**Background**

Owners of private lawns want the grass kept short without mowing it themselves. They need a robotic lawn mower that works unattended inside a buried boundary wire, charges itself, and can safely be picked up or stopped by anyone in the garden. The boundary wire and charging station already exist.

**Goals**

- Keep 800 m² of lawn short: every part cut about twice a week, in at most 12 working hours a day.
- Run for 1 hour on a charge, at an average draw of 42 W while mowing, and recharge within 1 hour.
- Cut at least 200 mm wide.
- Let the user set the cutting height without tools, at least from 30 to 50 mm.
- Climb slopes of 40%.
- Notice a bump from any side, and turn away.

**Constraints**

- Volume: 20,000 a year.
- Size: at most 700 mm long, 480 mm wide and 300 mm high. Mass: at most 9.5 kg.
- Charging station: built for an 18 V battery, it delivers 3 A. Its two sprung contacts meet the mower's left side 203 mm from the mower's middle plane. They are 79 mm apart along the mower, the front one 217 mm and the rear one 226 mm above the ground.
- Safety to IEC 60335-2-107. The blades must stand still within 2 s of a press on the stop control, a lift or a tilt.
- One person lifts and carries it by its outer body.
- It stays outdoors from spring to autumn, in sun, rain and wet clippings.
- The maker has its own assembly lines, tool room and plastics shop. Its suppliers cover sheet metal, castings, machined and formed metal parts, rubber, springs, electronics, motors, batteries and surface treatment.

## Design

**What the lawn asks for**

- Slope: at the 9.5 kg limit the mower weighs 93 N. On 40% (21.8°) the slope takes 93 × 0.371 = 35 N. Rolling in grass, at a tenth of the load on the ground, takes 9 N. Together that is about 43 N.
- Area: at 0.27 m/s and a 0.22 m cut it covers 0.27 × 0.22 × 3,600 = 214 m² an hour. Mowing half of 12 hours, it covers 1,280 m² a day, or 5.6 lawns in half a week. Random paths need that overlap.
- Energy: 42 W for 1 hour is 42 Wh.

**1. Turning at the wire: two driven wheels behind, two casters in front**

A steered front axle with a wheelbase of 326 mm and 45° of lock turns on a 326 mm radius, and needs a steering drive as well. Two separately driven wheels turn the mower on the spot, so I use those.

- Each wheel is 200 mm over its lugs and turns at 26 rpm. The lugs are 3 mm wide at the tip, to bite; at 4.4 mm they would press on the turf a third less.
- The slope asks 43 / 2 × 0.1 = 2.2 N m of each wheel, or 4.3 N m if one pushes alone. The bought gearmotor (18 V, 25 W, 169:1) is rated at 4.5 N m and peaks at 6.5.
- Shorted windings and gear drag slow the mower on a slope, but may let it creep. So each motor has a spring-closed brake of 0.03 N m. One wheel that holds the mower alone needs 35 × 0.1 / 169 = 0.02 N m. At the wheel the brake gives 0.03 × 169 = 5.1 N m, which the gears bear. Its coil may take 1.5 W while the brake is open.
- The 12 mm shaft runs in two 6901 bearings whose middles are 11 mm apart. With the whole weight on one wheel, the outer bearing carries 93 × 33.5 / 11 = 283 N. Its static rating is about 1.46 kN.
- The battery lies low, behind the axle, which puts its weight on the drive wheels.

**2. Cutting: one disc, 155 mm ahead of the axle**

Two 100 mm discs side by side would leave an uncut strip, or have to be staggered, and need two motors. A reel needs a bed knife kept in adjustment. One disc with four blades cuts a circle of 220 mm.

- All four blades lie at one height. Two set 10 mm higher, in channels of the disc, would chop the clippings again, but couldn't swing back there.
- The blades are sharpened on both edges, so the disc can turn either way. Each swings on one shouldered screw, 67 mm from the spindle, and gives way to a stone. Held fast by two screws, it would load the disc and spindle until a piece broke off.
- At 3,000 rpm a blade of about 7 g pulls outward with 0.007 × 314² × 0.08 = 55 N, which holds it out. Neighbours can't meet: their screws are 95 mm apart, and each blade reaches 43 mm.
- Two guards hang from the blade shield beside the blades and end 6 mm below them, so that they sink together. Guards fixed to the tub at 46 mm would leave the blades bare by up to 21 mm.
- If 35 W of the average draw reaches the blades, they take 35 / 314 = 0.11 N m. The motor is rated at 0.19 N m.
- The casters stand 326 mm ahead and 100 mm to each side, where their swing clears the blade shield by 14 mm.

**3. Cutting height: move the cutter, not the mower**

Raising the chassis on its wheels would move the charging strips by at least 20 mm against the station's fixed contacts. So only the cutter moves.

- The motor stands in a cup that slides on two 6 mm pins. One pin runs in two bushes, the other in a slot, so their spacing may vary.
- A screw with a 3 mm lead, turned by a knob under the lid, moves it from 25 to 55 mm in ten turns.
- Its lead angle is about 5°, below the friction angle of about 7° at a friction of 0.12, so it holds itself. The drag of its O-ring helps against vibration.
- A rubber wiper closes the gap round the cup. A pointer in a clear tube shows the height.

**4. Bumps and lifting: a shell that floats on a sealed chassis**

A sprung front bumper misses side impacts and says nothing about lifting. Here the whole shell rests on four rubber posts and senses both.

- Three columns of the shell hang through eyes in the chassis. Their buffers stop the float after 8 mm in any direction.
- Washers under the columns stop the lift after 6 mm, and then carry the chassis.
- Magnets at nose and tail pass over Hall sensors on the boards below, so a lift at either end is noticed.

**5. Stopping the blades**

- The stop button is a lever on two trunnions, so it can't jam askew. At the switch, 101 mm from its pivot, it moves 3.8 mm. After a gap of 0.8 mm it presses the plunger 3.0 mm; the contacts open at 1.5 mm.
- The switch clears a latch. That shorts the wheel motors, lets their brakes close and drops a relay, which lays the blade motor on braking resistors, even without power.
- The lift sensors and a tilt sensor serve the controller. How they clear the latch isn't shown yet, and must be laid down before release.

**6. Battery, charging and leads**

- Five cells in series give 18 V × 3.0 Ah = 54 Wh. An hour takes 42 Wh, and 3 Wh for the brakes' coils, so the pack may lose 17% with age. Cells of 2.5 Ah would have nothing in hand.
- The controller sends the mower home after an hour. At 3 A its 45 Wh return in 50 minutes; a full charge takes 60 or more. A pack of twice the size would need 120.
- Two stainless strips on the left flank meet the station's contacts.
- The wheel motors' leads run inside the tub to the main board. The blade motor's lead has slack for 30 mm of travel.
- The charging lead lies in a loop, so it can be plugged in with the shell held above.

**Making it at 20,000 a year**

- Outer skin, chassis cover, knob and wheel trim: injection-moulded ASA, for sunlight. Housings are 3.5 mm thick, with draft; holes across the pull need slides.
- Tub, cup, shield, hatch and drive wheels: moulded PP-GF30, for stiffness in the wet.
- Blade disc and motor flanges: moulded PA6-GF30. The flanges' bearing seats are bored afterwards.
- Lid and height gauge: moulded PC. Posts, buffers and wiper: pressed EPDM. Cover seal: pressed silicone.
- Blades: stamped from hard-rolled 301 strip and ground. Charging strips: stamped and bent.
- Height screw: cold-headed, with a rolled thread. Its nut is turned from brass, the disc hub from aluminium.
- Caster stems: bent from 8 mm stainless rod.
- Bought: motors, battery, bearings, shaft seals, O-rings, switch, connectors, display, keypad and fasteners.

**Assembly and service**

1. Wiper, retainer and guide pins go into the tub.
2. The gearmotors are built up with flanges and bearings. Each bearing is pressed on by its inner ring, so the balls carry no pressing force. The drives enter from the sides.
3. The cutter goes in from above, then the main and front boards.
4. The cover, with display, keypad and switch, closes on its seal with 16 screws. The knob follows.
5. Battery and hatch, shield, hub and blade disc go on from below.
6. Casters and drive wheels are fitted.
7. The finished shell is plugged in, set on its posts and secured by three washers and screws.

Blades are changed from below with the disc in place. The battery comes out through a hatch with six screws.

**Check against the brief**

| Target | Verdict |
|---|---|
| 800 m², twice a week | To be tested; 5.6 lawns' worth in half a week |
| 1 hour at 42 W | To be tested; with 3 W more for the brakes, 54 / 45 h = 72 minutes if a new pack gives its full nominal capacity |
| Charge within 1 hour | Missed for a full charge: 3.0 Ah / 3 A = 60 minutes, and more as the current falls near the end. An hour's 45 Wh return in 50 at a full 3 A, to be tested; the buyer must say whether that is enough. If not, it needs a station and cells for more than 3 A |
| Cut of 200 mm | To be tested; the blades sweep 220 mm, but only 161 mm lie open between the guards |
| Height 30 to 50 mm, no tools | Met: 25 to 55 mm |
| Slope of 40% | Torque met: 2.2 of 4.5 N m; grip to be tested |
| Bumps from any side | To be tested; 8 mm of float all round |
| 700 × 480 × 300 mm | Met: 630 × 427 × 265 mm |
| 9.5 kg | Met: 8.5 kg |
| Station contacts | Positions met: 79 mm apart, 217 and 226 mm up, 202.6 mm out against 203; docking to be tested |
| Blades still within 2 s | To be tested; estimated at 1.7 s, but the run-down and the delay of the lift and tilt sensors must be worked out |
| IEC 60335-2-107 | To be tested |
| Lifted by its body | To be tested; three washers carry the chassis |
| Sun, rain and clippings | To be tested |
| 20,000 a year | Not shown; the processes suit it, but moulding and assembly times must be worked out |

Trade-offs, and what is left to prove:

- A pack that has lost more than 17% of its capacity will miss the hour. Six charges a day make 500 in 12 weeks, when many 18650 cells are down by a fifth. This stays open: it needs larger cells, or the buyer's answer on how often the pack may be replaced.
- Even with all its weight on the driven wheels, climbing needs a friction of about 0.5. Wet grass may not give it. The narrow lugs must be proven on wet grass, as the arches leave only 5 mm for taller ones; they may mark the lawn. The driven wheels' real share of the weight must be worked out; if grip falls short, the battery must move back or the arches rise.
- The guards rise with the blades too, so the foot test must be passed at both 25 and 55 mm; they may flatten tall grass. In front, 2 × 114 × cos 45° = 161 mm lie open between them. Grass in the outer 29 mm on each side passes under a guard first, and must rise again to be cut. If it doesn't, each guard's arc must shrink from 90° to 57°, which opens 200 mm, and the foot test must be repeated.
- No guard hangs in front of the blades. There the foot test depends on their distance from the skirt, about 180 mm.
- The blade motor sheds its heat inside a plastic cup, so its temperature needs measuring.

**Feet, slopes and lifting: still to settle**

The foot test at both heights, the climb on wet grass and the way the lift and tilt sensors clear the latch hold up the release.

design.py (build123d, millimetres) builds the pieces and their assembly, and ends with product, the parts list, where each made piece names the folder of its shop programs. Its other words: bodies: what moves as one, the first standing still; joins: how the copies of a body hold; joints: a tree, each at 0 in the pose drawn; holds_by: the pair that keeps a setting, or hand, or load; stops: copies that meet at the end of a range; couples: gears, screws, belts and cables; followers: pushed along until they touch; rolls: how it runs on the floor; springs: their two ends; cables: drawn only; order: each copy with the way it comes from, and how far; show: about six seconds of the product at work; along: threaded on before the wire is fixed; yearly: how many are made in a year; spec: the ratings, loads, sizes and flows of such a product; drives: what moves each axis; tools: tool points with their payload; unit: two parts of one bought reducer or screw. Part 1 of 4:

FILE: design.py
"""Robotic lawn mower for 800 m2: two driven wheels, two casters, one blade disc, and a shell that floats on a sealed chassis.

The origin lies on the floor under the drive axle; the nose points to -y and +x is the mower's left.
Outlines and places on the plan are (across, ahead of the axle); side profiles are (ahead, height).
"""

import functools
import math

from build123d import *
from build123d.topology.shape_core import SkipClean


SIDES = (1, -1)  # left, right
WALL, MEDIUM, THIN = 3.5, 3.0, 2.2  # housings; trim and cutter; lid and covers
GAP = 0.3  # between mouldings
BIG_PILOT, BIG_CLEAR, BIG_BOSS = 3.2, 4.4, 9.0  # for 3.9 mm thread-forming screws
SMALL_PILOT, SMALL_CLEAR, SMALL_BOSS = 2.3, 3.3, 6.6  # for 2.9 mm thread-forming screws

# ---- Skin: nets of creases. A place (across, ahead) lies on the deck, a place (None, ahead, height) on the flank.
FOOT = 36
DECK = [(-200, 228, 3), (-120, 238, 3), (-40, 241, 3), (50, 234, 6), (150, 219, 15), (250, 201, 25), (320, 184, 23), (370, 164, 15), (405, 145, 6), (440, 120, 0)]  # ahead, height in the middle, drop 150 to the side
FLANK_WIDTH, FLANK_AT, FLANK_LEAN, FLANK_RADIUS = 204, (120, 48), 0.075, 4200
HULL = dict(
    places=dict(
        foot1=(130, 435, FOOT), foot2=(184, 381, FOOT), foot3=(200, 352, FOOT), foot4=(214, 235, FOOT), foot5=(None, 135, FOOT), foot7=(None, -146, FOOT), foot8=(101, -186, FOOT), foot9=(85, -178, FOOT),
        toe1=(129, 434, 57), toe2=(183, 380, 55), toe3=(199, 351, 54), toe4=(213, 235, 49),
        knee1=(122, 422, 65), knee2=(173, 373, 64), knee3=(188, 346, 63), knee4=(None, 235, 57), knee5=(None, 135, 48),
        ledge1=(121, 415, 124), ledge2=(168, 370, 127), ledge3=(183, 344, 130), ledge4=(None, 235, 138),
        band1=(118, 404, 131), band2=(161, 365, 133), band3=(177, 341, 135),
        brow1=(112, 394), brow2=(152, 360), brow3=(168, 336), brow4=(191, 235, 163), brow5=(None, 178, 164), brow6=(None, 154, 172),
        waist5=(None, 175, 135), waist7=(None, -130, 108),
        side6=(None, 93, 208), side7=(None, -82, 229), bevel6=(184, 91, 218), bevel7=(173, -78), bevel8=(84, -116),
        tail8=(87, -124, 226), root8=(100, -165, 133), root9=(84, -165, 142), lip8=(100, -182, 126), lip9=(84, -173, 137),
        deck3=(126, 322), scoop4=(154, 243), scoop5=(138, 180), scoop6=(144, 108), dip5=(146, 184, 181), dip6=(148, 164, 188)),
    bows={"foot1 foot1'": (0, 448, FOOT), "toe1 toe1'": (0, 447, 62), "knee1 knee1'": (0, 434, 68), "ledge1 ledge1'": (0, 427, 124), "band1 band1'": (0, 415, 129), "brow1 brow1'": (0, 405),
          "foot1 foot2": (159, 410, FOOT), "toe1 toe2": (158, 409, 56), "knee1 knee2": (149, 399, 64), "ledge1 ledge2": (146, 394, 125), "band1 band2": (142, 387, 132), "brow1 brow2": (134, 379),
          "foot2 foot3": (194, 367, FOOT), "toe2 toe3": (193, 366, 54), "knee2 knee3": (182, 360, 63), "ledge2 ledge3": (177, 358, 128), "band2 band3": (171, 354, 134), "brow2 brow3": (162, 349),
          "foot3 foot4": (210, 294, FOOT), "toe3 toe4": (209, 294, 52), "knee3 knee4": (197, 291, 60), "ledge3 ledge4": (192, 290, 134), "band3 ledge4": (189, 289, 137), "brow3 brow4": (183, 286, 160),
          "foot4 foot5": (212, 185, FOOT), "toe4 knee5": (211, 185, 47), "brow5 brow6": (None, 166, 166), "dip5 dip6": (147, 174, 183),
          "side6 side7": (None, 5, 221), "bevel6 bevel7": (180, 6, 231), "bevel7 bevel8": (130, -101), "bevel8 bevel8'": (0, -123), "side7 tail8": (138, -108, 227), "tail8 tail8'": (0, -131, 225),
          "waist7 root8": (148, -151, 120), "waist7 lip8": (150, -160, 113), "foot7 foot8": (151, -169, FOOT), "root9 root9'": (0, -169, 142), "lip9 lip9'": (0, -177, 137), "foot9 foot9'": (0, -182, FOOT),
          "tail8 root8": (94, -147, 180), "tail8 root9": (85, -147, 184), "scoop6 dip6": (146, 137, 205), "scoop6 bevel8": (124, -4)},
    across=["foot1 toe1", "toe1 knee1", "knee1 ledge1", "ledge1 band1", "band1 brow1", "brow1 deck3", "deck3 scoop4", "scoop4 scoop5", "scoop5 scoop6", "scoop6 bevel8", "bevel8 tail8", "tail8 root9", "root9 lip9", "lip9 foot9"],
    both=["foot1 foot2 toe2 toe1", "foot2 foot3 toe3 toe2", "foot3 foot4 toe4 toe3", "foot4 foot5 knee5 toe4", "toe1 toe2 knee2 knee1", "toe2 toe3 knee3 knee2", "toe3 toe4 knee4 knee3", "knee4 toe4 knee5",
          "knee1 knee2 ledge2 ledge1", "knee2 knee3 ledge3 ledge2", "knee3 knee4 ledge4 ledge3", "ledge1 ledge2 band2 band1", "ledge2 ledge3 band3 band2", "band3 ledge3 ledge4",
          "band1 band2 brow2 brow1", "band2 band3 brow3 brow2", "band3 ledge4 brow4 brow3", "knee4 knee5 waist5 ledge4", "ledge4 waist5 brow5 brow4", "brow5 brow6 waist5",
          "foot5 foot7 waist7 knee5", "knee5 waist7 side7 side6", "waist5 knee5 side6 brow6", "brow1 brow2 deck3", "brow2 brow3 deck3", "brow3 brow4 scoop4 deck3",
          "brow4 brow5 dip5 scoop4", "dip5 scoop5 scoop4", "dip5 dip6 scoop5", "scoop5 dip6 scoop6", "brow5 brow6 dip6 dip5", "brow6 bevel6 scoop6 dip6", "side6 bevel6 brow6",
          "bevel6 bevel7 bevel8 scoop6", "side6 side7 bevel7 bevel6", "side7 tail8 bevel8 bevel7", "waist7 root8 tail8 side7", "root8 root9 tail8",
          "lip8 root8 waist7", "lip8 lip9 root9 root8", "foot7 foot8 lip8 waist7", "foot8 foot9 lip9 lip8"],
    foot="foot1 foot2 foot3 foot4 foot5 foot7 foot8 foot9")
RIM = [(259, 205.5), (223, 224), (186, 240), (113, 246), (40, 249), (-37, 249), (-113, 240.5)]  # the canopy's top edge, on which the lid lies
CANOPY = dict(
    places=dict(foot1=(42, 316, 184), foot2=(96, 195, 184), foot3=(122, 40, 184), foot4=(80, -116, 184), rim1=(38, *RIM[0]), rim2=(70, *RIM[2]), rim3=(70, *RIM[4]), rim4=(53, *RIM[6])),
    bows={"rim1 rim2": (55, *RIM[1]), "rim2 rim3": (70, *RIM[3]), "rim3 rim4": (66, *RIM[5]), "foot3 foot4": (109, -38, 184), "foot2 foot3": (109, 119, 184), "foot1 foot2": (70, 255, 184)},
    across=["foot1 rim1", "rim1 rim2", "rim2 rim3", "rim3 rim4", "rim4 foot4"],
    both=["foot1 foot2 rim2 rim1", "foot2 foot3 rim3 rim2", "foot3 foot4 rim4 rim3"],
    foot="foot1 foot2 foot3 foot4")
LID = dict(
    places=dict(foot1=(37, 261, 195), foot2=(74, 188, 195), foot3=(74, 40, 195), foot4=(72, -157, 195), edge1=(35, 258, 217), edge2=(67, 186, 245), edge3=(67, 40, 254), edge4=(47, -114, 253)),
    bows={"foot1 foot1'": (0, 267, 195), "edge1 edge1'": (0, 264, 216), "edge2 edge2'": (0, 190, 250), "edge3 edge3'": (0, 40, 260), "edge4 edge4'": (0, -119, 256), "foot4 foot4'": (0, -172, 195),
          "edge1 edge2": (52, 223, 234), "foot1 foot2": (57, 225, 195), "edge2 edge3": (67, 113, 251), "edge3 edge4": (63, -37, 255), "foot3 foot4": (78, -58, 195)},
    across=["foot1 edge1", "edge1 edge2", "edge2 edge3", "edge3 edge4", "edge4 foot4"],
    both=["foot1 foot2 edge2 edge1", "foot2 foot3 edge3 edge2", "foot3 foot4 edge4 edge3"],
    foot="foot1 foot2 foot3 foot4")
NETS = dict(hull=HULL, canopy=CANOPY, lid=LID)

# ---- Shell and what it carries
ARCH = [(-133, 101), (-125, 103), (-104, 148), (-52, 203), (8, 205), (67, 191), (100, 149), (119, 101)]
SEAM = [ARCH[-1], (159, 82), (520, 75)]
TAIL_EDGE = [(260, 90), (186, 100), (100, 115), (86, 130)]  # across, height
SKIRT_EDGE = [(112, 51), (130, 43), (330, 44), (520, 50)]
SKIRT_NOTCH = [(95, 30), (92, 52), (70, 59)]  # across, height
DENT = [(88, 84, -0.4), (121.4, 88, 1.6), (141, 91, 1.8), (153, 110, -0.4)]  # across, height, how far the step stands out
LEFT_SCOOP = [(93, 171, 209), (170, 178, 177)]  # leads up to the contact carrier: ahead, across to its wall, height of its floor
TRIM = [[(21, 412), (26, 400), (34, 386)], [(34, 386), (77, 357)], [(77, 357), (104, 300), (116, 250), (122, 190), (125, 110), (122, 30), (108, -45), (77, -115)], [(77, -115), (56, -115)],
        [(56, -115), (69, -45), (80, 30), (83, 110), (82, 190)], [(82, 190), (62, 245), (39, 297)]]  # the left half, as curves from corner to corner
TRIM_STEPS = [[(119, 171, 168, 125, 0.4), (100, 196, 185, 115, 2.2), (84, 216, 208, 150, 1.6)],
              [(104, -44, -46, -52, 0.2), (88, -45, -52, -72, 2.0), (73, -42, -52, -72, 2.2)]]  # across; foot, crest and tail ahead; height
FENDER_STEP = [(-94, 131, 132.5, 134, -0.3), (-84, 119, 131, 137, 1.8), (-66, 104, 134, 140, 1.8), (-20, 120, 141, 146, 1.4), (30, 135, 148, 152, -0.3)]  # ahead; inner foot, crest and outer foot across; height
TRIM_SCREWS = [(0, 381), *((s * w, f) for w, f in ((85, 270), (103, 100), (98, -18)) for s in SIDES)]
TRIM_BOSS = 13  # below the deck
BADGE_AT, BADGE_TILT = 333, 20
BADGE = [(-40, 21), (0, -39), (40, 21)]  # in the plane of the bonnet
SKIRT_TOWERS = [(s * w, f, z) for w, f, z in ((176, 178, 152), (168, 270, 146), (62, 393, 131)) for s in SIDES]
TRAY = [(45, -110), (57, -40), (62, 40), (62, 183), (40, 232), (39.5, 264), (10, 269.5)]
TRAY_Z = 230
TRAY_FLOOR = [(-160, TRAY_Z), (110, TRAY_Z), (192, 221), (246.6, 203), (246.9, 195), (300, 195)]  # the lid's nose dips into the step and stops on its wall
TRAY_UNDER = TRAY_Z - 1.05 * WALL
CONSOLE_WINDOW, DRAIN_AT = (42, -64, 34), 259  # half width, from, to; the step's drain
GRIP = [(203, 30, -107), (226, 49, -105), (262, 51, -103)]  # height, half width, front wall
GRIP_FACE = [(40, 195), (68, 228), (76, 240)]  # across, height
GRIP_TAB, GRIP_SCREWS = 242, [(s * 28, -86) for s in SIDES]
HINGE = Vector(0, -254, 210)
HINGE_PIN, LUG_FROM, LUG_TO, LID_OPEN = 3, 23, 29, 105
LUG_R, LUG_ROOT = 3.4, 212  # each lug reaches forward from the tray, and the lid's nose swings under it
EAR, EAR_MOUTH = 4, 2.6  # forced past its stop, the lid snaps off its pins
LID_CATCH_AT, LID_CATCH_Z, LID_CATCH_GAP, LID_MAGNET = -88, 245.5, 0.5, (6, 3)  # two magnets keep the lid shut
LID_WINDOW = (46, 25, 104)
BUTTON_AT, BUTTON_Z, BUTTON_SLOPE = 66, 235, 5  # over the switch; its rim; its top falls toward the nose
BUTTON = [(BUTTON_Z, 39.5, 41, 99), (256, 38.5, 42, 98), (263, 34, 46, 92)]  # height, half width, from, to
BUTTON_LEDGE = [(BUTTON_Z, 39.5, 34, 60), (257, 36, 34.6, 59), (261, 34, 37, 58)]
# The button is a lever: two arms reach back to trunnions in the tray, and it swings until its rim meets the tray
PIVOT, TRUNNION, ARM_HIGH, CRADLE = Vector(0, 35, BUTTON_Z), 4, 11, (42.5, 53)
BUTTON_SWING = round(math.degrees(math.asin((BUTTON_Z - TRAY_Z) / (BUTTON[0][3] + PIVOT.Y))), 2)
KEEPERS, KEEPER, KEEPER_Z = [(s * 48, PIVOT.Y + 4.9) for s in SIDES], (3.2, 12, 1), BUTTON_Z + TRUNNION / 2 + 0.2  # a washer shuts each cradle
BUTTON_STEMS, STEM_END, PEDESTAL_Z, PAD = 21, 236, 243, (68, 28, 2.5)  # the pad covers the switch wherever the shell has floated to
PLUNGER_TOP, PLUNGER_TRAVEL = 11, 4  # over the console
SPRING_D, SPRING_WIRE, SPRING_LENGTH = 13, 0.8, 15  # each spring stands round a stem
CARRIER = [(172, [(90, 223), (10, 235.5), (-63, 241), (-69, 223), (-49, 200), (12, 204.5), (66, 188), (88, 203)]),
           (198, [(86, 219), (10, 231), (-61, 236), (-65, 223), (-46, 204), (12, 208), (62, 194), (84, 206)]),
           (201, [(82, 216), (10, 228), (-59, 233), (-62, 223), (-44, 209), (12, 212), (60, 199), (81, 207)])]
CARRIER_X, CARRIER_SEAT = CARRIER[-1][0], 196
CARRIER_SCREWS = [(55, 205), (-39, 216)]
STRIPS, STRIP_TILT = [(48, 217), (-31, 226)], 6.5
STRIP_LENGTH, STRIP_WIDTH, STRIP_SHEET, STRIP_LEG = 54, 4.8, 0.8, 9  # the legs are 4.8 x 0.8 blade terminals
BARB, BARB_FROM, BARB_TO = 0.4, 2.15, 3.2  # staked out of each edge of a leg, behind the carrier's wall
POSTS = [(s * 100, f, z) for f, z in ((170, 150), (-62, 180)) for s in SIDES]  # across, ahead, top of the chassis boss
POST_LENGTH, STUD_COLLAR, STUD_SHANK = 32, 2.5, (5, 14)  # the shell lies loose on the upper studs' shanks
POST_SPAN = POST_LENGTH + 2 * STUD_COLLAR
# Three columns of the shell hang through eyes of the tub. Their buffers end the float, and their washers end the lift and carry the chassis
FLOAT, LIFT, COLUMNS, COLUMN_D, BUFFER, LIFT_WASHER = 8, 6, [(120, 269), (-120, 269), (0, -130)], 12, (18, 22), (6.4, 40, 1.5)
COLUMN_PILOT = (5.5, 59)  # for a 6.3 mm thread-forming screw; its core hollows the column up to the deck
EYE_R, EYE_Z = BUFFER[0] / 2 + FLOAT, 124
COLUMN_Z = EYE_Z - LIFT
MAGNET_AT, MAGNET_Z, MAGNET_TUBE, MAGNET = 287, 150, 14, (10, 5)  # over the front board
TAIL_MAGNET_AT, TAIL_MAGNET_Z = -72, 216  # over the display board
LEAD_CLIP = (138, 20, 217)  # across, ahead, tip of the fork that holds the charging lead

# ---- Wheels
WHEEL_R, WHEEL_X, WHEEL_W, RIM_R, LUGS = 100, 157, 41, 90, 15
WHEEL_TURN = {1: -6, -1: -18}  # each stands on a lug
RING_R, FACE_R, FACE_SEAT, FACE_TOP, POCKETS, CAP_D = 86, 70, 29.3, 39.4, 5, 31.5
LUG, TREAD_RIB = [(RIM_R - 1.5, 3.2), (RIM_R + 2.5, 1.7), (WHEEL_R, 1.5)], [(RIM_R - 1.5, 3.2), (RIM_R + 2.2, 1.6)]  # radius, half width
FACE_CREASES = [(FACE_R - 0.3, 33.8), (45, 36.6), (36, FACE_TOP)]  # radius, height
POCKET = [(30, 4), (33, 11), (42, 17), (76, 25)]  # radius, half width
WEB_FROM, WEB_TO, HUB_FROM, HUB_TO, FACE_SCREW_R = 14, 17, 8, 22, 50
AXLE_D, AXLE_FLATS = 12, 9
CASTER_R, CASTER_HALF, CASTER_AT, TRAIL = 44, 27, (100, 326), 24
CASTER_TURN = {1: 70, -1: -137}
STEM_D, STEM_BEND, STEM_TOP, STEM_KNEE, STEM_SIDE, STEM_TIP = 8, 10, 146, 89, 46, 35
SHIM, CROSS_PIN = (8, 14, 1), (3, 12)  # a shim and a cross pin on each side of the bearings and of the wheel

# ---- Chassis
TUB = [(126, -98), (126, 228), (56, 278), (56, 345)]
TUB_DEEP = [(126, -98), (126, 35)]
TUB_CORNER, TUB_DRAFT = 18, 1.5
DEEP_Z, FLOOR_Z, RIM_Z = 48, 100, 138
GROOVE_W, GROOVE_DEPTH, RIM_OUT = 4, 4, 6.5
COVER_EARS = [(45, -107, 90), (135, -66, 0), (135, 55, 0), (135, 135, 0), (135, 207, 0), (80, 272, -54.5), (65, 315, 0), (26, 354, -90)]  # across, ahead, the way it points
COVER_SCREWS, EAR_OUT = [(s * w, f) for w, f, _ in COVER_EARS for s in SIDES], 9  # from the wall to the screw
SOCKET_X, SOCKET_BORE, FLANGE_HOLES, FLANGE_T, GEARBOX_PCD = 140, 47, 23.5, 4, 35
TOWER_FROM = 108
WHEEL_SEAT, CASTER_SEAT, SEAT_DEPTH = 23.92, 21.94, 7  # for the 6901 bearings, bored after moulding; for the 608, as moulded
WHEEL_BEARINGS, WHEEL_BEARING_W, FLANGE_NOSE = (1, 12), 6, 23.5  # from the socket's face
WHEEL_SEAT_DEPTH = WHEEL_BEARINGS[1] + WHEEL_BEARING_W
FLOOR_RIBS, DEEP_RIBS = ((28, 88), (60, 96, 214, 250)), ((28, 88), (-38, 16))  # across to each side; ahead
BATTERY_AT, BATTERY, BAY, BATTERY_Z = -38, (98, 70, 22), (98.6, 70.6, 28), 52
BATTERY_PLUG, BATTERY_PAD = (38, 65), (60, 7, 3)  # x, y of the pack's socket; foam on each end of the pack, squeezed to 2
HATCH_Z, HATCH_SCREWS = 44, [(s * w, BATTERY_AT + s * f) for w, f in ((65, 30), (65, -30), (0, 48)) for s in SIDES]
GASKET, GASKET_HOLE, GASKET_T = (114, 86, 8), (99, 71, 2), 2  # length, width, corner
COVER_Z, PLATEAU_Z, SPINE_Z, DOME_Z = 147, 168, 212, 192
INLET_AT, VENT_AT = (101, 40), (-76, -28)
SPRUE_AT = (0, -84)  # the cover's sprue is cut off here, level with the dish
RAIN_PINS, RAIN_DISH = [(s * 4.3, 28) for s in SIDES], (16, 17, 41)  # two screw heads in a dish under the lid's window: half width, from, to
BOARD_T, BOARD_CORNER, BOARD_HOLE, BOARD_Z, DISPLAY_Z = 1.6, 3, 3.2, 128, 194
MAIN_AT, MAIN_BOARD, MAIN_HOLES = 0, (160, 110), [(-73, 48), (0, 48), (73, 48), (-73, -48), (-16, -48), (73, -48)]
FRONT_AT, FRONT_BOARD, FRONT_HOLES = 294, (92, 44), [(s * 40, 0) for s in SIDES]
DISPLAY_AT, DISPLAY_BOARD, DISPLAY_HOLES = -26, (88, 96), [(s * 39, k * 43) for s in SIDES for k in SIDES]
LCD_AT, LCD = -12, (62, 30, 9)
KEYPAD_AT, KEYPAD, TAIL_SLOT_AT = -26, (76, 80), -61.5
# Sockets by reference: kind, place on the board (x, y) and turn
MAIN_SOCKETS = dict(J1=("Battery", 36, 43, 0), J2=("Power", 72, -30, 90), J3=("Motor", 50, -45, 0), J4=("Motor", -50, -45, 0), J5=("Motor", 21, -45, 0), J6=("Signal", -72, -4, 90), J7=("Signal", -18, 47, 0))
FRONT_SOCKETS = dict(J1=("Signal", 0, 15, 0))
DISPLAY_SOCKETS = dict(J1=("Signal", -20, 40, 0), J2=("Signal", 20, -40, 0), J4=("Tail", 0, 33, 0))  # on the underside

# ---- Cutter, drawn at 40 mm, the middle of its travel
CUTTER_AT, BLADE_CIRCLE, BLADE_Z, TRAVEL, LEAD = 155, 220, 40, 15, 3
BLADE, BLADE_R, BLADE_PITCH, BLADE_BEVEL = (59, 18, 1), BLADE_CIRCLE / 2 - 30, 26, 20
BLADE_EYE, BLADE_CORNER, INSERT = 6.2, 1, (5, 8)
SHOULDER, BLADE_THREAD = (6, 1.2), 7  # each blade swings on the shoulder of its screw: diameter, length
GUARD_Z = 34  # the shield's guards end here, below the blades
DISC_R, DISC_Z, DISC_SCREW_R, HUB_BOSS, BLADE_SHAFT, SHAFT_SHOULDER = 90, 52, 14.5, 18, 8, 10
KEY, KEY_SINK, KEYWAY = (2, 8), 1.2, 1  # DIN 6885: width and length; depth in the shaft; in the hub
CUP_D, CUP_Z, CUP_TOP, MOTOR_PCD, SHIELD_R, SHIELD_SCREW_R = 84, 66.5, 146, 38, 116, 33
GUIDE_X, GUIDE_D, GUIDE_LENGTH, GUIDE_FROM, GUIDE_BOSS = 57, 6, 80, 104, 116
SLEEVE_Z, SLEEVE_TOP, SLEEVE_D, BUSH = 132, 162, 13, (8, 6)  # a plain bush in each end of the left sleeve: outside, length
BUSH_BORE = GUIDE_D + 0.12  # as supplied; the press fit closes it to a running fit on the pin
MOTOR_RING, WIPER_R, WIPER_Z, WIPER_SCREW_R = (45, 1.5), 47, FLOOR_Z - 7, 53  # the O ring under the motor; the wiper's seat and its retainer
WIPER_LIP = (1.2, 0.6, 43.6, 2.6)  # thickness and land of its tip, radius of its root, depth of the groove behind it
GAUGE_AT, GAUGE_D, GAUGE_TOP, POINTER_Z, TICK = (-32, 32), 14, 246, 226, 5  # from the cutter's axis; a tick for each 5 mm of height
BRIDGE_SCREWS = [(s * 48, k * 17) for s in SIDES for k in SIDES]
NUT_Z, NUT_TOP, NUT_D, NUT_FLANGE, NUT_LIP, SPINDLE_D, SHANK_D = 158, 170, 18, 22, 3, 12, 10
NUT_RELIEF_D, NUT_RELIEF, NUT_RELIEF_POINT = 12.5, 4, 140  # a counterbore in the nut's top clears the spindle's plain neck: diameter, depth, angle of its floor
COLLAR_Z, NECK_TOP, HEX_Z, SPINDLE_TOP, HEX_AF = NUT_TOP + TRAVEL, 198, 208, 222, 8
COLLAR_D, COLLAR_TOP = 17, COLLAR_Z + 3
GLAND_D, GLAND_Z = 13.3, NECK_TOP - 2.7  # for the spindle's O ring, in the cover's neck
LEAD_IN, LEAD_IN_ANGLE, LEAD_IN_R = 1, 20, 1  # for that ring, on the shank's end and in the gland's mouth (ISO 3601-2): length, angle, radius of its edge
KNOB_D, KNOB_Z, KNOB_TOP, KNOB_THREAD = 64, 216, 238, 9
STOP_WASHER, STOP_THREAD = (5.3, 15, 2), 10  # under the spindle; the nut stops on it


# ---------------------------------------------------------------- plain solids

def slope(degrees):
    return math.tan(math.radians(degrees))


def place(across, ahead, z=0.0):
    return Vector(across, -ahead, z)


def round_about(radius, count, start=0.0):
    return [(radius * math.cos(a), radius * math.sin(a)) for a in (math.radians(start + 360 * k / count) for k in range(count))]


def plan(half):
    """A whole outline in x, y from its left half."""
    return [(w, -f) for w, f in half] + [(-w, -f) for w, f in reversed(half)]


def oblong(half_width, start, end):
    return plan([(half_width, start), (half_width, end)])


def contour(points, z, inset=0.0, radius=0.0):
    """A closed outline at height z, moved inward by inset, with round corners."""
    points = [Vector(x, y, z) for x, y in points]
    if sum(a.cross(b).Z for a, b in zip(points, points[1:] + points[:1])) < 0:
        points.reverse()
    corners = []
    for a, p, b in zip(points[-1:] + points, points, points[1:] + points[:1]):
        u, v = (p - a).normalized(), (b - p).normalized()
        corner, turn = p + Vector(0, 0, 1).cross(u + v) * (inset / (1 + u.dot(v))), math.atan2(u.cross(v).Z, u.dot(v))
        back = max(radius - math.copysign(1, turn) * inset, 0.5) * abs(math.tan(turn / 2)) if radius else 0
        corners.append((corner - u * back, u, corner + v * back))
    edges = []
    for (start, way, end), (following, _, _) in zip(corners, corners[1:] + corners[:1]):
        edges += ([Edge.make_tangent_arc(start, way, end)] if radius else []) + [Edge.make_line(end, following)]
    return Wire(edges)


def prism(points, start, end, draft=0.0, inset=0.0, radius=0.0):
    """An outline drawn from one height to another, up or down, narrowing by its draft."""
    first = contour(points, start, inset, radius)
    if not draft:
        return Solid.extrude(Face(first), (0, 0, end - start))
    return Solid.make_loft([first, contour(points, end, inset + abs(end - start) * slope(draft), radius)], ruled=True)


def turned(profile, at=(0, 0, 0), way=(0, 0, 1)):
    """A profile of (radius, height) turned about an axis."""
    return Solid.revolve(Face(Wire.make_polygon([(r, 0, z) for r, z in profile])), 360, Axis.Z).transform_shape(Plane(at, z_dir=way).reverse_transform)


def peg(d, start, end, at=(0, 0), draft=0.0):
    """A round boss, pin or hole along z: d at its start, narrower by its draft toward its end (wider, if that is negative)."""
    return turned([(0, start), (d / 2, start), (d / 2 - abs(end - start) * slope(draft), end), (0, end)], (*tuple(at)[:2], 0))


def pilot(d, mouth, end, at):
    """A cored hole for a thread-forming screw: d across at a third of its depth, with draft."""
    return peg(d + 2 / 3 * abs(end - mouth) * slope(0.7), mouth, end, at, 0.7)


def rod(d, start, end, draft=0.0):
    """The same between any two points."""
    run = Vector(end) - Vector(start)
    return turned([(0, 0), (d / 2, 0), (d / 2 - run.length * slope(draft), run.length), (0, run.length)], start, run)


def rib(a, b, start, end, thick=2.0):
    """A rib from a to b on the plan, with half a degree of draft from its root at start."""
    a, b = Vector(a), Vector(b)
    side = Vector(0, 0, 1).cross(b - a).normalized() * (thick / 2)
    return prism([(p.X, p.Y) for p in (a - side, b - side, b + side, a + side)], start, end, 0.55)


def gusset(at, way, root, reach, tip, stub, thick=2.2):
    """A rib from a point on the plan: it runs reach that way at the height root, and stub at the height tip."""
    side = lambda z: thick / 2 - abs(z - root) * slope(0.55)
    rows = [contour([(0, -side(z)), (length, -side(z)), (length, side(z)), (0, side(z))], z) for z, length in ((root, reach), (tip, stub))]
    return Solid.make_loft(rows, ruled=True).rotate(Axis.Z, way).translate((*tuple(at)[:2], 0))


def sideways(edges, half=300):
    """A side profile drawn across the mower."""
    return Solid.extrude(Face(Wire(edges)).translate((-half, 0, 0)), (2 * half, 0, 0))


def side_lines(profile, lift=0.0):
    return [Edge.make_line((0, -a[0], a[1] + lift), (0, -b[0], b[1] + lift)) for a, b in zip(profile, profile[1:])]


def endways(half, start, end, lift=0.0, floor=0.0):
    """A front or rear profile, from its left half, closed at the height floor and drawn along the mower."""
    points = [(half[0][0], floor), *((w, z + lift) for w, z in half)]
    return Solid.extrude(Face(Wire.make_polygon([(w, -start, z) for w, z in points] + [(-w, -start, z) for w, z in reversed(points)])), (0, start - end, 0))


# ---------------------------------------------------------------- the skin

def deck(x, y):
    """Height of the deck: a smooth curve through the rows of DECK, crowned across."""
    k = min(max(sum(row[0] <= -y for row in DECK) - 1, 1), len(DECK) - 3)
    before, a, b, after = (Vector(*row) for row in DECK[k - 1:k + 3])
    run = b.X - a.X
    t, lead, trail = (-y - a.X) / run, (b - before) * (run / (b.X - before.X)), (after - a) * (run / (after.X - a.X))
    row = a * ((1 + 2 * t) * (1 - t) ** 2) + lead * (t * (1 - t) ** 2) + b * (t * t * (3 - 2 * t)) + trail * (t * t * (t - 1))
    return row.Y - row.Z * (x / 150) ** 2


def flank(y, z):
    """Half width of the side wall, which leans in and is bowed along the mower."""
    return FLANK_WIDTH - FLANK_LEAN * (z - FLANK_AT[1]) - (y + FLANK_AT[0]) ** 2 / (2 * FLANK_RADIUS)


def settled(p, places):
    """The point, put on the deck or on the flank if all these places lie there."""
    if all(len(q) == 2 for q in places):
        return Vector(p.X, p.Y, deck(p.X, p.Y))
    return Vector(math.copysign(flank(p.Y, p.Z), p.X), p.Y, p.Z) if all(q[0] is None for q in places) else p


def spot(q, side=1):
    return settled(Vector(side * (1 if q[0] is None else q[0]), -q[1], q[-1]), [q])


def other(name):
    """A name with a prime is the same place on the right side."""
    return name.rstrip("'") if name.endswith("'") else name + "'"


def crease(net, a, b):
    """Four evenly spaced points of the crease from a to b, which passes through its bow."""
    places = [net["places"][n.rstrip("'")] for n in (a, b)]
    p, q = (spot(where, -1 if n.endswith("'") else 1) for where, n in zip(places, (a, b)))
    keys = [(f"{a} {b}", 1), (f"{b} {a}", 1), (f"{other(a)} {other(b)}", -1), (f"{other(b)} {other(a)}", -1)]
    bow = next((spot(net["bows"][key], side) - (p + q) / 2 for key, side in keys if key in net["bows"]), Vector())
    return [settled(p + (q - p) * t + bow * (4 * t * (1 - t)), places) for t in (0, 1 / 3, 2 / 3, 1)]


def poles(a, b, c, d):
    """Control points of the cubic through four evenly spaced points."""
    return [a, (a * -5 + b * 18 - c * 9 + d * 2) / 6, (a * 2 - b * 9 + c * 18 - d * 5) / 6, d]


def patch(grid):
    return Face.make_bezier_surface([poles(*column) for column in zip(*(poles(*row) for row in grid))])


def label(p):
    return tuple(round(v + 1e-4, 2) for v in p)


@functools.cache
def facets(name):
    """A net's facets as grids of 4 x 4 points, and for each point its way inward for 1 mm of wall."""
    net, grids, normals = NETS[name], [], {}
    corners = [[a, b, other(b), other(a)] for a, b in map(str.split, net["across"])]
    corners += [f.split() for f in net["both"]] + [[other(n) for n in f.split()] for f in net["both"]]
    for names in corners:
        a, b, c, d = (*names, names[2])[:4]
        low, high, left, right = crease(net, a, b), crease(net, d, c), crease(net, a, d), crease(net, b, c)
        blend = lambda i, t: low[i] * (1 - t) + high[i] * t
        inner = lambda i, j: blend(i, j / 3) + (left[j] - blend(0, j / 3)) * (1 - i / 3) + (right[j] - blend(3, j / 3)) * (i / 3)
        places = [net["places"][n.rstrip("'")] for n in names]
        grid = [low, *([left[j], settled(inner(1, j), places), settled(inner(2, j), places), right[j]] for j in (1, 2)), high]
        face = patch(grid)
        outward = math.copysign(1, face.normal_at(0.5, 0.5).Z)
        for j, row in enumerate(grid):
            for i, p in enumerate(row):
                normals.setdefault(label(p), []).append(face.normal_at(0.05 + 0.3 * j, 0.05 + 0.3 * i) * outward)
        grids.append(grid)
    inward = {}
    for key, around in normals.items():
        way = Vector()
        for _ in range(12):
            way += sum((n * (-1 - way.dot(n)) for n in around), Vector()) / len(around)
        inward[key] = way
    return grids, inward


@functools.cache
def skin(name, depth=0.0):
    """The solid under a net, depth inside its outer face. Its flat foot sinks by the depth, so that a room runs out below."""
    net, (grids, inward) = NETS[name], facets(name)
    names = net["foot"].split()
    names += [other(n) for n in reversed(names)]
    rim = [crease(net, a, b) for a, b in zip(names, names[1:] + names[:1])]
    flat = {label(p) for points in rim for p in points}
    sunk = lambda p: p + (Vector(inward[label(p)].X, inward[label(p)].Y, -1) * min(depth, 5) if label(p) in flat else inward[label(p)] * depth)
    foot = Face(Wire([Edge.make_bezier(*poles(*map(sunk, points))) for points in rim]))
    return Solid(Shell([foot, *(patch([[sunk(p) for p in row] for row in grid]) for grid in grids)]))


# ---------------------------------------------------------------- shell

def trim_prism(inset=0.0):
    """The trim's outline, drawn up through the deck."""
    half = [p for run in TRIM for p in run[:-1]] + TRIM[-1][-1:]
    points = [place(w, f, 110) for w, f in half] + [place(-w, f, 110) for w, f in reversed(half)]
    moved = {}
    for a, p, b in zip(points[-1:] + points, points, points[1:] + points[:1]):
        u, v = (p - a).normalized(), (b - p).normalized()
        moved[round(p.X), round(-p.Y)] = p + Vector(0, 0, 1).cross(u + v) * (inset / (1 + u.dot(v)))
    runs = [[(s * w, f) for w, f in run] for run in TRIM for s in SIDES] + [[(s * half[k][0], half[k][1]) for s in SIDES] for k in (0, -1)]
    return Solid.extrude(Face(Wire([Edge.make_spline([moved[p] for p in run]) if len(run) > 2 else Edge.make_line(*(moved[p] for p in run)) for run in runs])), (0, 0, 165))


def left_scoop(grow=0.0):
    sections = [[(w - grow, -at, z - 0.9 * grow), (210, -at, z - 0.9 * grow - 0.5), (210, -at, z + 30), (w - grow - 9, -at, z + 30)] for f, w, z in LEFT_SCOOP for at in [f - grow * (f < 100)]]
    return Solid.make_loft([Wire.make_polygon(points) for points in sections], ruled=True)


def under_shell(lift=0.0):
    """All that lies below the shell's lower edge: tail, wheel arches and the seam to the skirt."""
    arc = lambda points: Edge.make_three_point_arc(*((0, -f, z + lift) for f, z in points))
    edges = side_lines([(-280, ARCH[0][1]), *ARCH[:4]], lift) + [arc(ARCH[3:6]), arc(ARCH[5:])] + side_lines([*SEAM, (SEAM[-1][0], -40), (-280, -40), (-280, ARCH[0][1])], lift)
    return sideways(edges).fuse(endways(TAIL_EDGE, -279, -100, lift))


def tray(grow=0.0):
    """The hollow under the lid."""
    floor = [(f - grow * (f > LUG_ROOT), z - grow * 1.05) for f, z in TRAY_FLOOR]
    return prism(plan(TRAY), 265, 185, 1.0, -grow - 0.6).intersect(sideways(side_lines([*floor, (300, 280), (-160, 280), floor[0]]))).solid()


def pedestal(inset=0.0):
    """The stop button's seat in the tray."""
    return prism(oblong(33, BUTTON_AT - 26, BUTTON_AT + 26), TRAY_Z - 5, PEDESTAL_Z - inset, 3, inset, 6)


def grip(inset=0.0):
    """The hollow in the tail, under the end of the lid."""
    return Solid.make_loft([contour(oblong(w, -190, f), z + inset * (1, 0.5, 0)[k], inset * (0.6 if k == 0 else 1)) for k, (z, w, f) in enumerate(GRIP)], ruled=True)


def badge_plane():
    return Plane(place(0, BADGE_AT, deck(0, -BADGE_AT)), x_dir=(1, 0, 0), z_dir=(0, -math.sin(math.radians(BADGE_TILT)), math.cos(math.radians(BADGE_TILT))))


def badge_window():
    return prism([(x, y * math.cos(math.radians(BADGE_TILT)) - BADGE_AT) for x, y in BADGE], 150, 215, 0, -2, 4)


def dents():
    """The step that is pressed into each corner of the nose."""
    sections = []
    for across, z, proud in DENT:
        at, out = min(skin("hull").find_intersection_points(Axis((across, -500, z), (0, 1, 0))), key=lambda hit: hit[0].Y)
        out, drop = Vector(out.X, out.Y, 0).normalized(), Vector(0, 0, 70 - z)
        sections.append(Wire.make_polygon([at - out * 1.2 + Vector(0, 0, 1.5), at + out * proud, at + out * (proud + 0.4) + drop, at - out * 1.2 + drop]))
    left = Solid.make_loft(sections, ruled=True)
    return [left, left.mirror(Plane.YZ)]


def on_deck(x, ahead, up):
    """A point that lies up above the top of the hull."""
    return x, -ahead, max(p.Z for p, _ in skin("hull").find_intersection_points(Axis((x, -ahead, 300), (0, 0, -1)))) + up


def fender_steps():
    """The trim's rear step runs on across each fender, and fades toward the nose."""
    return [Solid.make_loft([Wire.make_polygon([on_deck(s * inner, f, -1), on_deck(s * crest, f, high), on_deck(s * outer, f, -1)]) for f, inner, crest, outer, high in FENDER_STEP], ruled=True) for s in SIDES]


@functools.cache
def shell_form(depth):
    """The shell as one full body, depth inside its outer face: hull and canopy, less the trim's bed and the tray."""
    with SkipClean():
        bed = trim_prism(-depth).cut(skin("hull", MEDIUM + 0.2).translate((0, depth / 2, -depth)))
        return skin("hull", depth).fuse(skin("canopy", depth)).cut(bed).cut(left_scoop(depth)).cut(tray(depth).cut(pedestal(depth))).solid()


def trim_seats():
    return [place(w, f, deck(w, -f) - TRIM_BOSS) for w, f in TRIM_SCREWS]


def strip_places():
    return [Location(Plane(place(CARRIER_X, f, z), x_dir=(0, math.cos(math.radians(STRIP_TILT)), math.sin(math.radians(STRIP_TILT))), z_dir=(1, 0, 0))) for f, z in STRIPS]


def strip_terminals():
    """The tips of the two legs that face each other; z runs up the leg."""
    return [where * Pos(s * (STRIP_LENGTH - STRIP_SHEET) / 2, 0, -STRIP_LEG) for where, s in zip(strip_places(), SIDES)]


def shell_openings():
    """Windows and pockets that open upward."""
    return [grip(), badge_window(), prism(oblong(*CONSOLE_WINDOW), TRAY_Z - 4, TRAY_Z + 1, -2, 0, 6), peg(KNOB_D + 2 * FLOAT + 2, 212, 234, place(0, CUTTER_AT), -1),
            peg(GAUGE_D + 2 * FLOAT + 2, 212, 234, place(0, CUTTER_AT) + Vector(GAUGE_AT), -1), *(peg(SMALL_BOSS + 0.8, p.Z, p.Z + 16, p, -1) for p in trim_seats()), peg(5, 190, 196, (0, -DRAIN_AT), -1),
            peg(7, COLUMN_Z + COLUMN_PILOT[1] + 2.5, GRIP[0][0] + 1, place(*COLUMNS[2]), -0.6)]


def lug_windows():
    """The core reaches up through the tray's step, to form the underside of each lug."""
    half = (LUG_TO - LUG_FROM) / 2
    return [prism(oblong(half + 0.8, TRAY_FLOOR[3][0] - 0.6, -HINGE.Y + LUG_R + 1), 189, HINGE.Z, 1).translate((s * (LUG_FROM + half), 0, 0)) for s in SIDES]


def lug_pockets():
    """The root of each lug is hollow from below."""
    return [rib(place(x, LUG_ROOT + 10), place(x, TRAY_FLOOR[3][0] - 2.5), 197, HINGE.Z + 1, 2.2) for x in (s * (LUG_FROM + LUG_TO) / 2 for s in SIDES)]


def lugs():
    nose = Edge.make_three_point_arc(*(HINGE + Vector(0, dy, dz) * LUG_R for dy, dz in ((0, -1), (-1, 0), (0, 1))))
    step, brink = TRAY_FLOOR[3]
    arm = side_lines([(-HINGE.Y, HINGE.Z + LUG_R), (LUG_ROOT, HINGE.Z + LUG_R), (step - 0.1, brink - 1.2), (step, HINGE.Z - LUG_R), (-HINGE.Y, HINGE.Z - LUG_R)])
    return [sideways([nose, *arm], (LUG_TO - LUG_FROM) / 2).translate((s * (LUG_FROM + LUG_TO) / 2, 0, 0)) for s in SIDES]


def cradles():
    """An open seat for each trunnion of the stop button, with the boss of its keeper."""
    half, r = (CRADLE[1] - CRADLE[0]) / 2, TRUNNION / 2 + 0.15
    block = prism(oblong(half, -PIVOT.Y - 8.4, -PIVOT.Y + 4.6), TRAY_Z - 1, KEEPER_Z, 1, 0, 2)
    seat = Edge.make_three_point_arc(*(PIVOT + Vector(0, dy, dz) * r for dy, dz in ((-1, 0), (0, -1), (1, 0))))
    mouth = side_lines([(-PIVOT.Y + r, PIVOT.Z), (-PIVOT.Y + r + 0.1, KEEPER_Z + 1), (-PIVOT.Y - r - 0.1, KEEPER_Z + 1), (-PIVOT.Y - r, PIVOT.Z)])
    return [block.cut(sideways([seat, *mouth])).translate((s * (CRADLE[0] + half), 0, 0)) for s in SIDES]


def columns():
    """The three stop columns, each with its gussets; the rear one hangs from a shelf under the grip."""
    foot, shelf, (_, tail) = COLUMN_Z + BUFFER[1] + 1, GRIP[0][0], COLUMNS[2]
    solids = [peg(COLUMN_D, COLUMN_Z, 200, (w, -f), -0.55) for w, f in COLUMNS]
    solids += [gusset((w, -f), way, 192, 24, foot, 7, 2.8) for w, f in COLUMNS[:2] for way in (0, 90, 180, 270)]
    solids += [gusset((0, -tail), way, shelf - 2, reach, foot, stub, 2.8) for way, reach, stub in ((0, 24, 7), (180, 24, 7), (90, 45, 44))]
    return [*solids, prism(oblong(26, tail - 30, tail + 9), shelf, shelf - WALL, 1)]


def lug_holes(reach=LUG_TO + 1):
    return [rod(HINGE_PIN - 0.04, HINGE + Vector(s * (LUG_FROM - 1), 0, 0), HINGE + Vector(s * reach, 0, 0)) for s in SIDES]


def carrier_pilots():
    return [rod(SMALL_PILOT + 0.1, place(CARRIER_SEAT + 1, f, z), place(183, f, z), 0.7) for f, z in CARRIER_SCREWS]


def lead_holes(reach=CARRIER_SEAT + 2):
    """The charging wires pass through the flank here."""
    return [rod(9, (178, p.Y, p.Z), (reach, p.Y, p.Z), -1) for p in (tip.position for tip in strip_terminals())]


def hinge_ear(start, end, radius, root):
    """A round-ended ear about the hinge, between two values of x, that hangs from the height root."""
    section = lambda x: Wire([Edge.make_three_point_arc(*((x, HINGE.Y + dy, HINGE.Z + dz) for dy, dz in ((-radius, 0), (0, -radius), (radius, 0)))),
                              *Wire.make_polygon([(x, HINGE.Y + radius, HINGE.Z), (x, HINGE.Y + radius + 0.3, root), (x, HINGE.Y - radius - 0.3, root), (x, HINGE.Y - radius, HINGE.Z)], close=False).edges()])
    return Solid.extrude(Face(section(start)), (end - start, 0, 0))

def make_shell():
    (shank, reach), (clip_x, clip_f, clip_z) = STUD_SHANK, LEAD_CLIP
    stems, tail_magnet = [(s * BUTTON_STEMS, -BUTTON_AT) for s in SIDES], (0, -TAIL_MAGNET_AT)
    magnet_seat = lambda z, top, at: turned([(0, z - 1), (5.2, z - 1), (5.1, z + MAGNET[1]), (4.5, z + MAGNET[1]), (4.5 - (top - z) * slope(0.6), top), (0, top)], (*at, 0))
    with BuildPart() as shell, SkipClean():
        add(shell_form(0))
        add(dents() + fender_steps())
        add(shell_form(WALL), mode=Mode.SUBTRACT)
        add(under_shell(), mode=Mode.SUBTRACT)
        # Under the deck: bosses for skirt, posts and magnets, cups for the trim's screws, the stop columns and the fork for the charging lead
        bosses = [peg(BIG_BOSS, z, z + 40, (w, -f), -0.6) for w, f, z in SKIRT_TOWERS] + [peg(12, z + POST_SPAN, z + POST_SPAN + 25, (w, -f), -0.6) for w, f, z in POSTS]
        bosses += [peg(MAGNET_TUBE, MAGNET_Z, 205, (0, -MAGNET_AT), -0.6), peg(MAGNET_TUBE, TAIL_MAGNET_Z, TRAY_Z - 1, tail_magnet, -0.6), *(peg(12.4, p.Z - 2.5, p.Z + 16, p, -1) for p in trim_seats())]
        bosses += [rib(place(clip_x + s * 3.5, clip_f - 5), place(clip_x + s * 3.5, clip_f + 5), clip_z + 20, clip_z, 2.6) for s in SIDES]
        add(Compound(bosses).intersect(shell_form(WALL / 2)).solids())
        add([solid.intersect(shell_form(0.4 * WALL)).solid() for solid in columns()])
        # In the tray: the lid's lugs, the button's cradles and a collar for each of its springs
        add(lug_windows(), mode=Mode.SUBTRACT)
        add(lugs() + cradles() + [peg(11.1, PEDESTAL_Z - 1, PEDESTAL_Z + 2.5, p, 1) for p in stems])
        add([rod(7, place(CARRIER_SEAT, f, z), place(flank(-f, z) - 1.5, f, z), -1) for f, z in CARRIER_SCREWS])
        add(shell_openings(), mode=Mode.SUBTRACT)
        holes = [pilot(BIG_PILOT, z - 1, z + 14.5, (w, -f)) for w, f, z in SKIRT_TOWERS] + [peg(COLUMN_PILOT[0], COLUMN_Z - 1, COLUMN_Z + COLUMN_PILOT[1], (w, -f), 0.55) for w, f in COLUMNS]
        holes += [turned([(0, -1), (shank / 2 + 2.6, -1), (shank / 2 + 0.25, 1.4), (shank / 2 + 0.12, reach + 0.6), (0, reach + 0.6)], place(w, f, z + POST_SPAN)) for w, f, z in POSTS]
        holes += [magnet_seat(MAGNET_Z, 191, (0, -MAGNET_AT)), magnet_seat(TAIL_MAGNET_Z, TRAY_Z - 3, tail_magnet)]
        holes += [peg(SMALL_CLEAR, p.Z - 3, p.Z + 1, p) for p in trim_seats()] + [peg(SMALL_CLEAR, TRAY_Z - 4, TRAY_Z + 1, (w, -f)) for w, f in GRIP_SCREWS]
        holes += [peg(8, PEDESTAL_Z - 4, PEDESTAL_Z + 3, p, -1) for p in stems] + [pilot(SMALL_PILOT, KEEPER_Z + 1, TRAY_Z - 2.6, p) for p in KEEPERS]
        add(holes + carrier_pilots() + lug_holes() + lug_pockets() + lead_holes(), mode=Mode.SUBTRACT)
    return shell.part


def badge_forms(sink=0.0):
    """The badge's dish, its raised ring and the pit in the ring, moved into the bonnet by sink."""
    loft = lambda *rows: Solid.make_loft([contour(BADGE, z - sink, inset, 4 + inset * 0.85) for z, inset in rows], ruled=True).transform_shape(badge_plane().reverse_transform)
    return loft((-4.5, 3), (3, -2.5)), loft((-5.5, 3.2), (3.5, 9)), loft((-1.5, 15.5), (4.5, 11.5))


def trim_steps():
    """The pointed steps on each arm."""
    return [Solid.make_loft([Wire.make_polygon([on_deck(s * w, foot + 1, -0.8), on_deck(s * w, crest, high), on_deck(s * w, tail, -0.8)]) for w, foot, crest, tail, high in rows], ruled=True) for rows in TRIM_STEPS for s in SIDES]


@functools.cache
def trim_form(depth):
    """The trim's face as a full body, depth below it: the deck and the badge."""
    with SkipClean():
        dish, ring, pit = badge_forms(depth * 1.5)
        return skin("hull", depth).cut(dish).fuse(ring).cut(pit).solid()


def make_trim():
    with BuildPart() as trim, SkipClean():
        add(trim_prism(GAP))
        add(trim_form(0), mode=Mode.INTERSECT)
        add(trim_steps())
        add(trim_form(MEDIUM), mode=Mode.SUBTRACT)
        add(Compound([peg(SMALL_BOSS, p.Z, p.Z + 20, p, -0.6) for p in trim_seats()]).intersect(trim_form(1)).solids())
        add([pilot(SMALL_PILOT, p.Z - 1, p.Z + 10, p) for p in trim_seats()], mode=Mode.SUBTRACT)
    return trim.part


def under_seam(lift=0.0, back=0.0):
    """All that lies below the seam and ahead of the skirt's rear edge."""
    profile = [(SKIRT_EDGE[0][0] - 6 + back, 8), (SEAM[0][0] + back, SEAM[0][1] + lift - back * 0.47), *((f, z + lift) for f, z in SEAM[1:]), (SEAM[-1][0], 8)]
    return sideways(side_lines(profile + profile[:1]))


def under_skirt(lift=0.0):
    profile = [(60, SKIRT_EDGE[0][1] + 23), *SKIRT_EDGE, (520, -40), (60, -40)]
    return sideways(side_lines(profile + profile[:1], lift)).fuse(endways(SKIRT_NOTCH, 390, 519, lift))


def shelf_level(ahead):
    """The underside of a shelf that lies level with the skirt's lip."""
    (a, high), (b, low) = SEAM[1:]
    return high + (low - high) * (ahead - a) / (b - a) + 4.7 - MEDIUM


def tower_room(w, f, z):
    return peg(9, z - WALL, shelf_level(f) - 8, (w, -f), -1)


def make_skirt():
    with BuildPart() as skirt, SkipClean():
        add(skin("hull").intersect(under_seam(-0.2)).solid())
        add(skin("hull", WALL + GAP).intersect(under_seam(5, 6)).solid())  # a lip stands inside the shell
        add(skin("hull", WALL).intersect(under_seam(-3.2, -1)).solid().fuse(skin("hull", 2 * WALL - 0.4)), mode=Mode.SUBTRACT)
        add(under_skirt(), mode=Mode.SUBTRACT)
        # Towers take the screws up to the deck; each stands on a shelf with a rib above and a gusset below
        ways = [Vector(math.copysign(1, w), 0, 0) if abs(w) > 100 else Vector(0, -1, 0) for w, _, _ in SKIRT_TOWERS]
        ends = [(place(w, f), place(w, f) + way * 45, shelf_level(f)) for (w, f, _), way in zip(SKIRT_TOWERS, ways)]
        add(Compound([rib(a, b, z, z + MEDIUM, 15).fuse(rib(a, b, z + 1, z + 22, 2.4)) for a, b, z in ends]).intersect(skin("hull", WALL + 1.4)).solids())
        inside = skin("hull", WALL / 2).intersect(under_seam(-1)).solid().fuse(skin("hull", WALL + 1.2))
        add(Compound([gusset(b, math.degrees(math.atan2(a.Y - b.Y, a.X - b.X)), z + 0.5, 39, z - 13, 12, 2.4) for a, b, z in ends]).intersect(inside).solids())
        add([peg(14, z, shelf_level(f) - 0.5, (w, -f), -1) for w, f, z in SKIRT_TOWERS])
        add([tower_room(*tower) for tower in SKIRT_TOWERS], mode=Mode.SUBTRACT)
        add([peg(BIG_CLEAR, z - 4, z + 1, (w, -f)) for w, f, z in SKIRT_TOWERS], mode=Mode.SUBTRACT)
    return skirt.part


def make_tail_insert():
    with BuildPart() as insert, SkipClean():
        add(endways(GRIP_FACE, -185, -116, floor=GRIP_FACE[0][1] - 1).intersect(skin("hull", -THIN)).solid())
        add(skin("hull", -0.15), mode=Mode.SUBTRACT)
        add(grip(GAP).intersect(skin("hull", -1.2)).solid().fuse(prism(oblong(43, -108, -72), GRIP_TAB, GRIP_TAB - 2.5, -1, 0, 3), prism(oblong(43, -108, -104.8), GRIP_TAB - 1, 236, 1)))
        add(grip(GAP + 2.5), mode=Mode.SUBTRACT)
        add([peg(SMALL_BOSS, TRAY_Z, GRIP_TAB - 1, (w, -f), -0.6) for w, f in GRIP_SCREWS])
        add(peg(LID_MAGNET[0] + 3.6, GRIP_TAB - 1, LID_CATCH_Z, (0, -LID_CATCH_AT), 1))
        add([pilot(SMALL_PILOT, TRAY_Z - 1, GRIP_TAB - 2, (w, -f)) for w, f in GRIP_SCREWS], mode=Mode.SUBTRACT)
        add(peg(LID_MAGNET[0] + 0.15, LID_CATCH_Z - LID_MAGNET[1], LID_CATCH_Z + 1, (0, -LID_CATCH_AT), -1), mode=Mode.SUBTRACT)
    return insert.part


def under_lid(lift=0.0):
    """All that lies below the canopy's rim."""
    points = [Vector(0, -f, z + lift) for f, z in RIM]
    edges = [Edge.make_bezier(a, m * 2 - (a + b) / 2, b) for a, m, b in zip(points[0::2], points[1::2], points[2::2])]
    return sideways(edges + side_lines([RIM[-1], (-190, RIM[-1][1]), (-190, 150), (330, 150), (330, RIM[0][1]), RIM[0]], lift), 150)


def lid_window():
    return prism(oblong(*LID_WINDOW), 248, 266, -4, 0, 7)


def lid_pin_holes(reach=45):
    """They run on through the lid's wall, for the slides that form them"""
    return [rod(HINGE_PIN + 0.3, HINGE + Vector(s * LUG_TO, 0, 0), HINGE + Vector(s * reach, 0, 0)) for s in SIDES]


def make_lid():
    (d, high), foot = LID_MAGNET, LID_CATCH_Z + LID_CATCH_GAP
    mouth = prism(oblong(EAR / 2 + 0.6, -HINGE.Y - EAR_MOUTH / 2, -HINGE.Y + EAR_MOUTH / 2), HINGE.Z - 1, HINGE.Z - 4.5, -8)
    with BuildPart() as lid, SkipClean():
        add(skin("lid"))
        add(skin("lid", THIN), mode=Mode.SUBTRACT)
        add([under_lid(0.06), lid_window()], mode=Mode.SUBTRACT)
        add(Compound([hinge_ear(s * (LUG_TO + GAP), s * (LUG_TO + GAP + EAR), 3.8, 226) for s in SIDES] + [peg(d + 3, foot, 265, (0, -LID_CATCH_AT), -1)]).intersect(skin("lid", 1)).solids())
        add(lid_pin_holes(), mode=Mode.SUBTRACT)
        add([mouth.translate((s * (LUG_TO + GAP + EAR / 2), 0, 0)) for s in SIDES], mode=Mode.SUBTRACT)
        add([peg(d + 0.15, foot + high, foot - 1, (0, -LID_CATCH_AT), -1), peg(d - 0.8, foot, 255, (0, -LID_CATCH_AT), 1)], mode=Mode.SUBTRACT)
    return lid.part


def button_form(wall=0.0):
    """Cap and ledge as one body, wall inside their outer face."""
    cap, ledge = ([contour(oblong(w, a, b), z - wall * (1, 0.4, 1)[k], wall * (1, 1, 0.5)[k] + 0.3 * step, 5) for k, (z, w, a, b) in enumerate(rows)] for step, rows in enumerate((BUTTON, BUTTON_LEDGE)))
    cap[-1] = cap[-1].rotate(Axis(cap[-1].bounding_box().center(), (1, 0, 0)), BUTTON_SLOPE)
    return Solid.make_loft(cap, ruled=True).fuse(Solid.make_loft(ledge, ruled=True))


def make_stop_button():
    roof, arm, stems = BUTTON[-1][0] - THIN, BUTTON[0][1] - 1.7, [(s * BUTTON_STEMS, -BUTTON_AT) for s in SIDES]
    with BuildPart() as button:
        add(button_form())
        # The arms with their shouldered trunnions, and two stems for the pad, each with a cross to seat its spring
        add([rib((s * arm, PIVOT.Y + 4), (s * arm, -BUTTON[0][2] - 6), BUTTON_Z, BUTTON_Z + ARM_HIGH, 3) for s in SIDES])
        add([rod(d, PIVOT + Vector(s * (arm - 1.2), 0, 0), PIVOT + Vector(s * end, 0, 0)) for s in SIDES for d, end in ((7, CRADLE[0] - 0.2), (TRUNNION, CRADLE[1] - 0.5))])
        add(button_form(THIN), mode=Mode.SUBTRACT)
        add([peg(SMALL_BOSS - 0.3, STEM_END, roof + 1.3, p, -0.7) for p in stems])
        add([rib((x - dx, y - dy), (x + dx, y + dy), roof + 1.5, PEDESTAL_Z + SPRING_LENGTH, 1.5) for x, y in stems for dx, dy in ((7, 0), (0, 7))])
        add([pilot(SMALL_PILOT, STEM_END - 1, roof - 0.5, p) for p in stems], mode=Mode.SUBTRACT)
    return button.part


def make_button_pad():
    """Its sole presses the switch, and its ends bear under the tray as the button's upper stop."""
    (length, width, t), stems = PAD, [(s * BUTTON_STEMS, 0) for s in SIDES]
    with BuildPart() as pad:
        add(prism(oblong(length / 2, -width / 2, width / 2), TRAY_UNDER - t, TRAY_UNDER, 1, 0, 3))
        add([peg(10.4, TRAY_UNDER - 1, STEM_END, p, 1) for p in stems] + [rib(*stems, TRAY_UNDER - 1, STEM_END - 1, 1.8)])
        add([peg(6.6, TRAY_UNDER - t - 1, STEM_END - t, p, 1) for p in stems] + [peg(SMALL_CLEAR, STEM_END - t - 1, STEM_END + 1, p) for p in stems], mode=Mode.SUBTRACT)
    return pad.part


def make_button_spring():
    with BuildPart() as spring:
        with BuildSketch():
            Circle(SPRING_D / 2)
            Circle(SPRING_D / 2 - SPRING_WIRE, mode=Mode.SUBTRACT)
        extrude(amount=SPRING_LENGTH)
    return spring.part


def carrier_form(wall=0.0):
    across = Plane((0, 0, 0), x_dir=(0, 1, 0), z_dir=(1, 0, 0))
    return Solid.make_loft([contour([(-f, z) for f, z in points], x - wall * (1, 0.6, 1)[k], wall * (1, 1, 0.4)[k]) for k, (x, points) in enumerate(CARRIER)], ruled=True).transform_shape(across.reverse_transform)


def carrier_holes():
    thick, wide = STRIP_SHEET + 0.2, STRIP_WIDTH + 0.1
    slots = [Solid.make_box(thick, wide, 12).moved(where * Pos(s * (STRIP_LENGTH - STRIP_SHEET) / 2 - thick / 2, -wide / 2, -8)) for where in strip_places() for s in SIDES]
    return slots + [turned([(0, -1), (SMALL_CLEAR / 2, -1), (SMALL_CLEAR / 2, 2), (3.1, 2), (3.3, 9), (0, 9)], place(CARRIER_SEAT, f, z), (1, 0, 0)) for f, z in CARRIER_SCREWS]


def make_contact_carrier():
    with BuildPart() as carrier, SkipClean():
        add(carrier_form())
        add(carrier_form(2), mode=Mode.SUBTRACT)
        add(Compound([rod(9.6, place(CARRIER_SEAT, f, z), place(CARRIER_X + 1, f, z), -1) for f, z in CARRIER_SCREWS]).intersect(carrier_form(1)).solids())
        add(skin("hull", -0.2), mode=Mode.SUBTRACT)
        add(prism(oblong(186, -90, 110), 150, 212), mode=Mode.SUBTRACT)
        add(carrier_holes(), mode=Mode.SUBTRACT)
    return carrier.part


def bent_strip():
    t, bend = STRIP_SHEET, STRIP_SHEET
    with BuildPart() as strip:
        with BuildSketch(Plane.XZ) as section:
            with Locations((0, t + bend)):
                Rectangle(STRIP_LENGTH, STRIP_LEG + t + bend, align=(Align.CENTER, Align.MAX))
            fillet(section.vertices().group_by(Axis.Y)[-1], t + bend)
            with BuildSketch(mode=Mode.SUBTRACT) as hollow:
                with Locations((0, bend)):
                    Rectangle(STRIP_LENGTH - 2 * t, STRIP_LEG + 2 * bend, align=(Align.CENTER, Align.MAX))
                fillet(hollow.vertices().group_by(Axis.Y)[-1], bend)
        extrude(amount=STRIP_WIDTH / 2, both=True)
    return strip.part


def make_charging_strip():
    with BuildPart() as strip:
        add(bent_strip())
        with BuildSketch(Plane.YZ.offset(STRIP_LENGTH / 2 - STRIP_SHEET), Plane.YZ.offset(-STRIP_LENGTH / 2)):
            Polygon((-STRIP_WIDTH / 2, -BARB_TO), (STRIP_WIDTH / 2, -BARB_TO), (STRIP_WIDTH / 2 + BARB, -BARB_FROM), (-STRIP_WIDTH / 2 - BARB, -BARB_FROM), align=None)
        extrude(amount=STRIP_SHEET)
    return strip.part
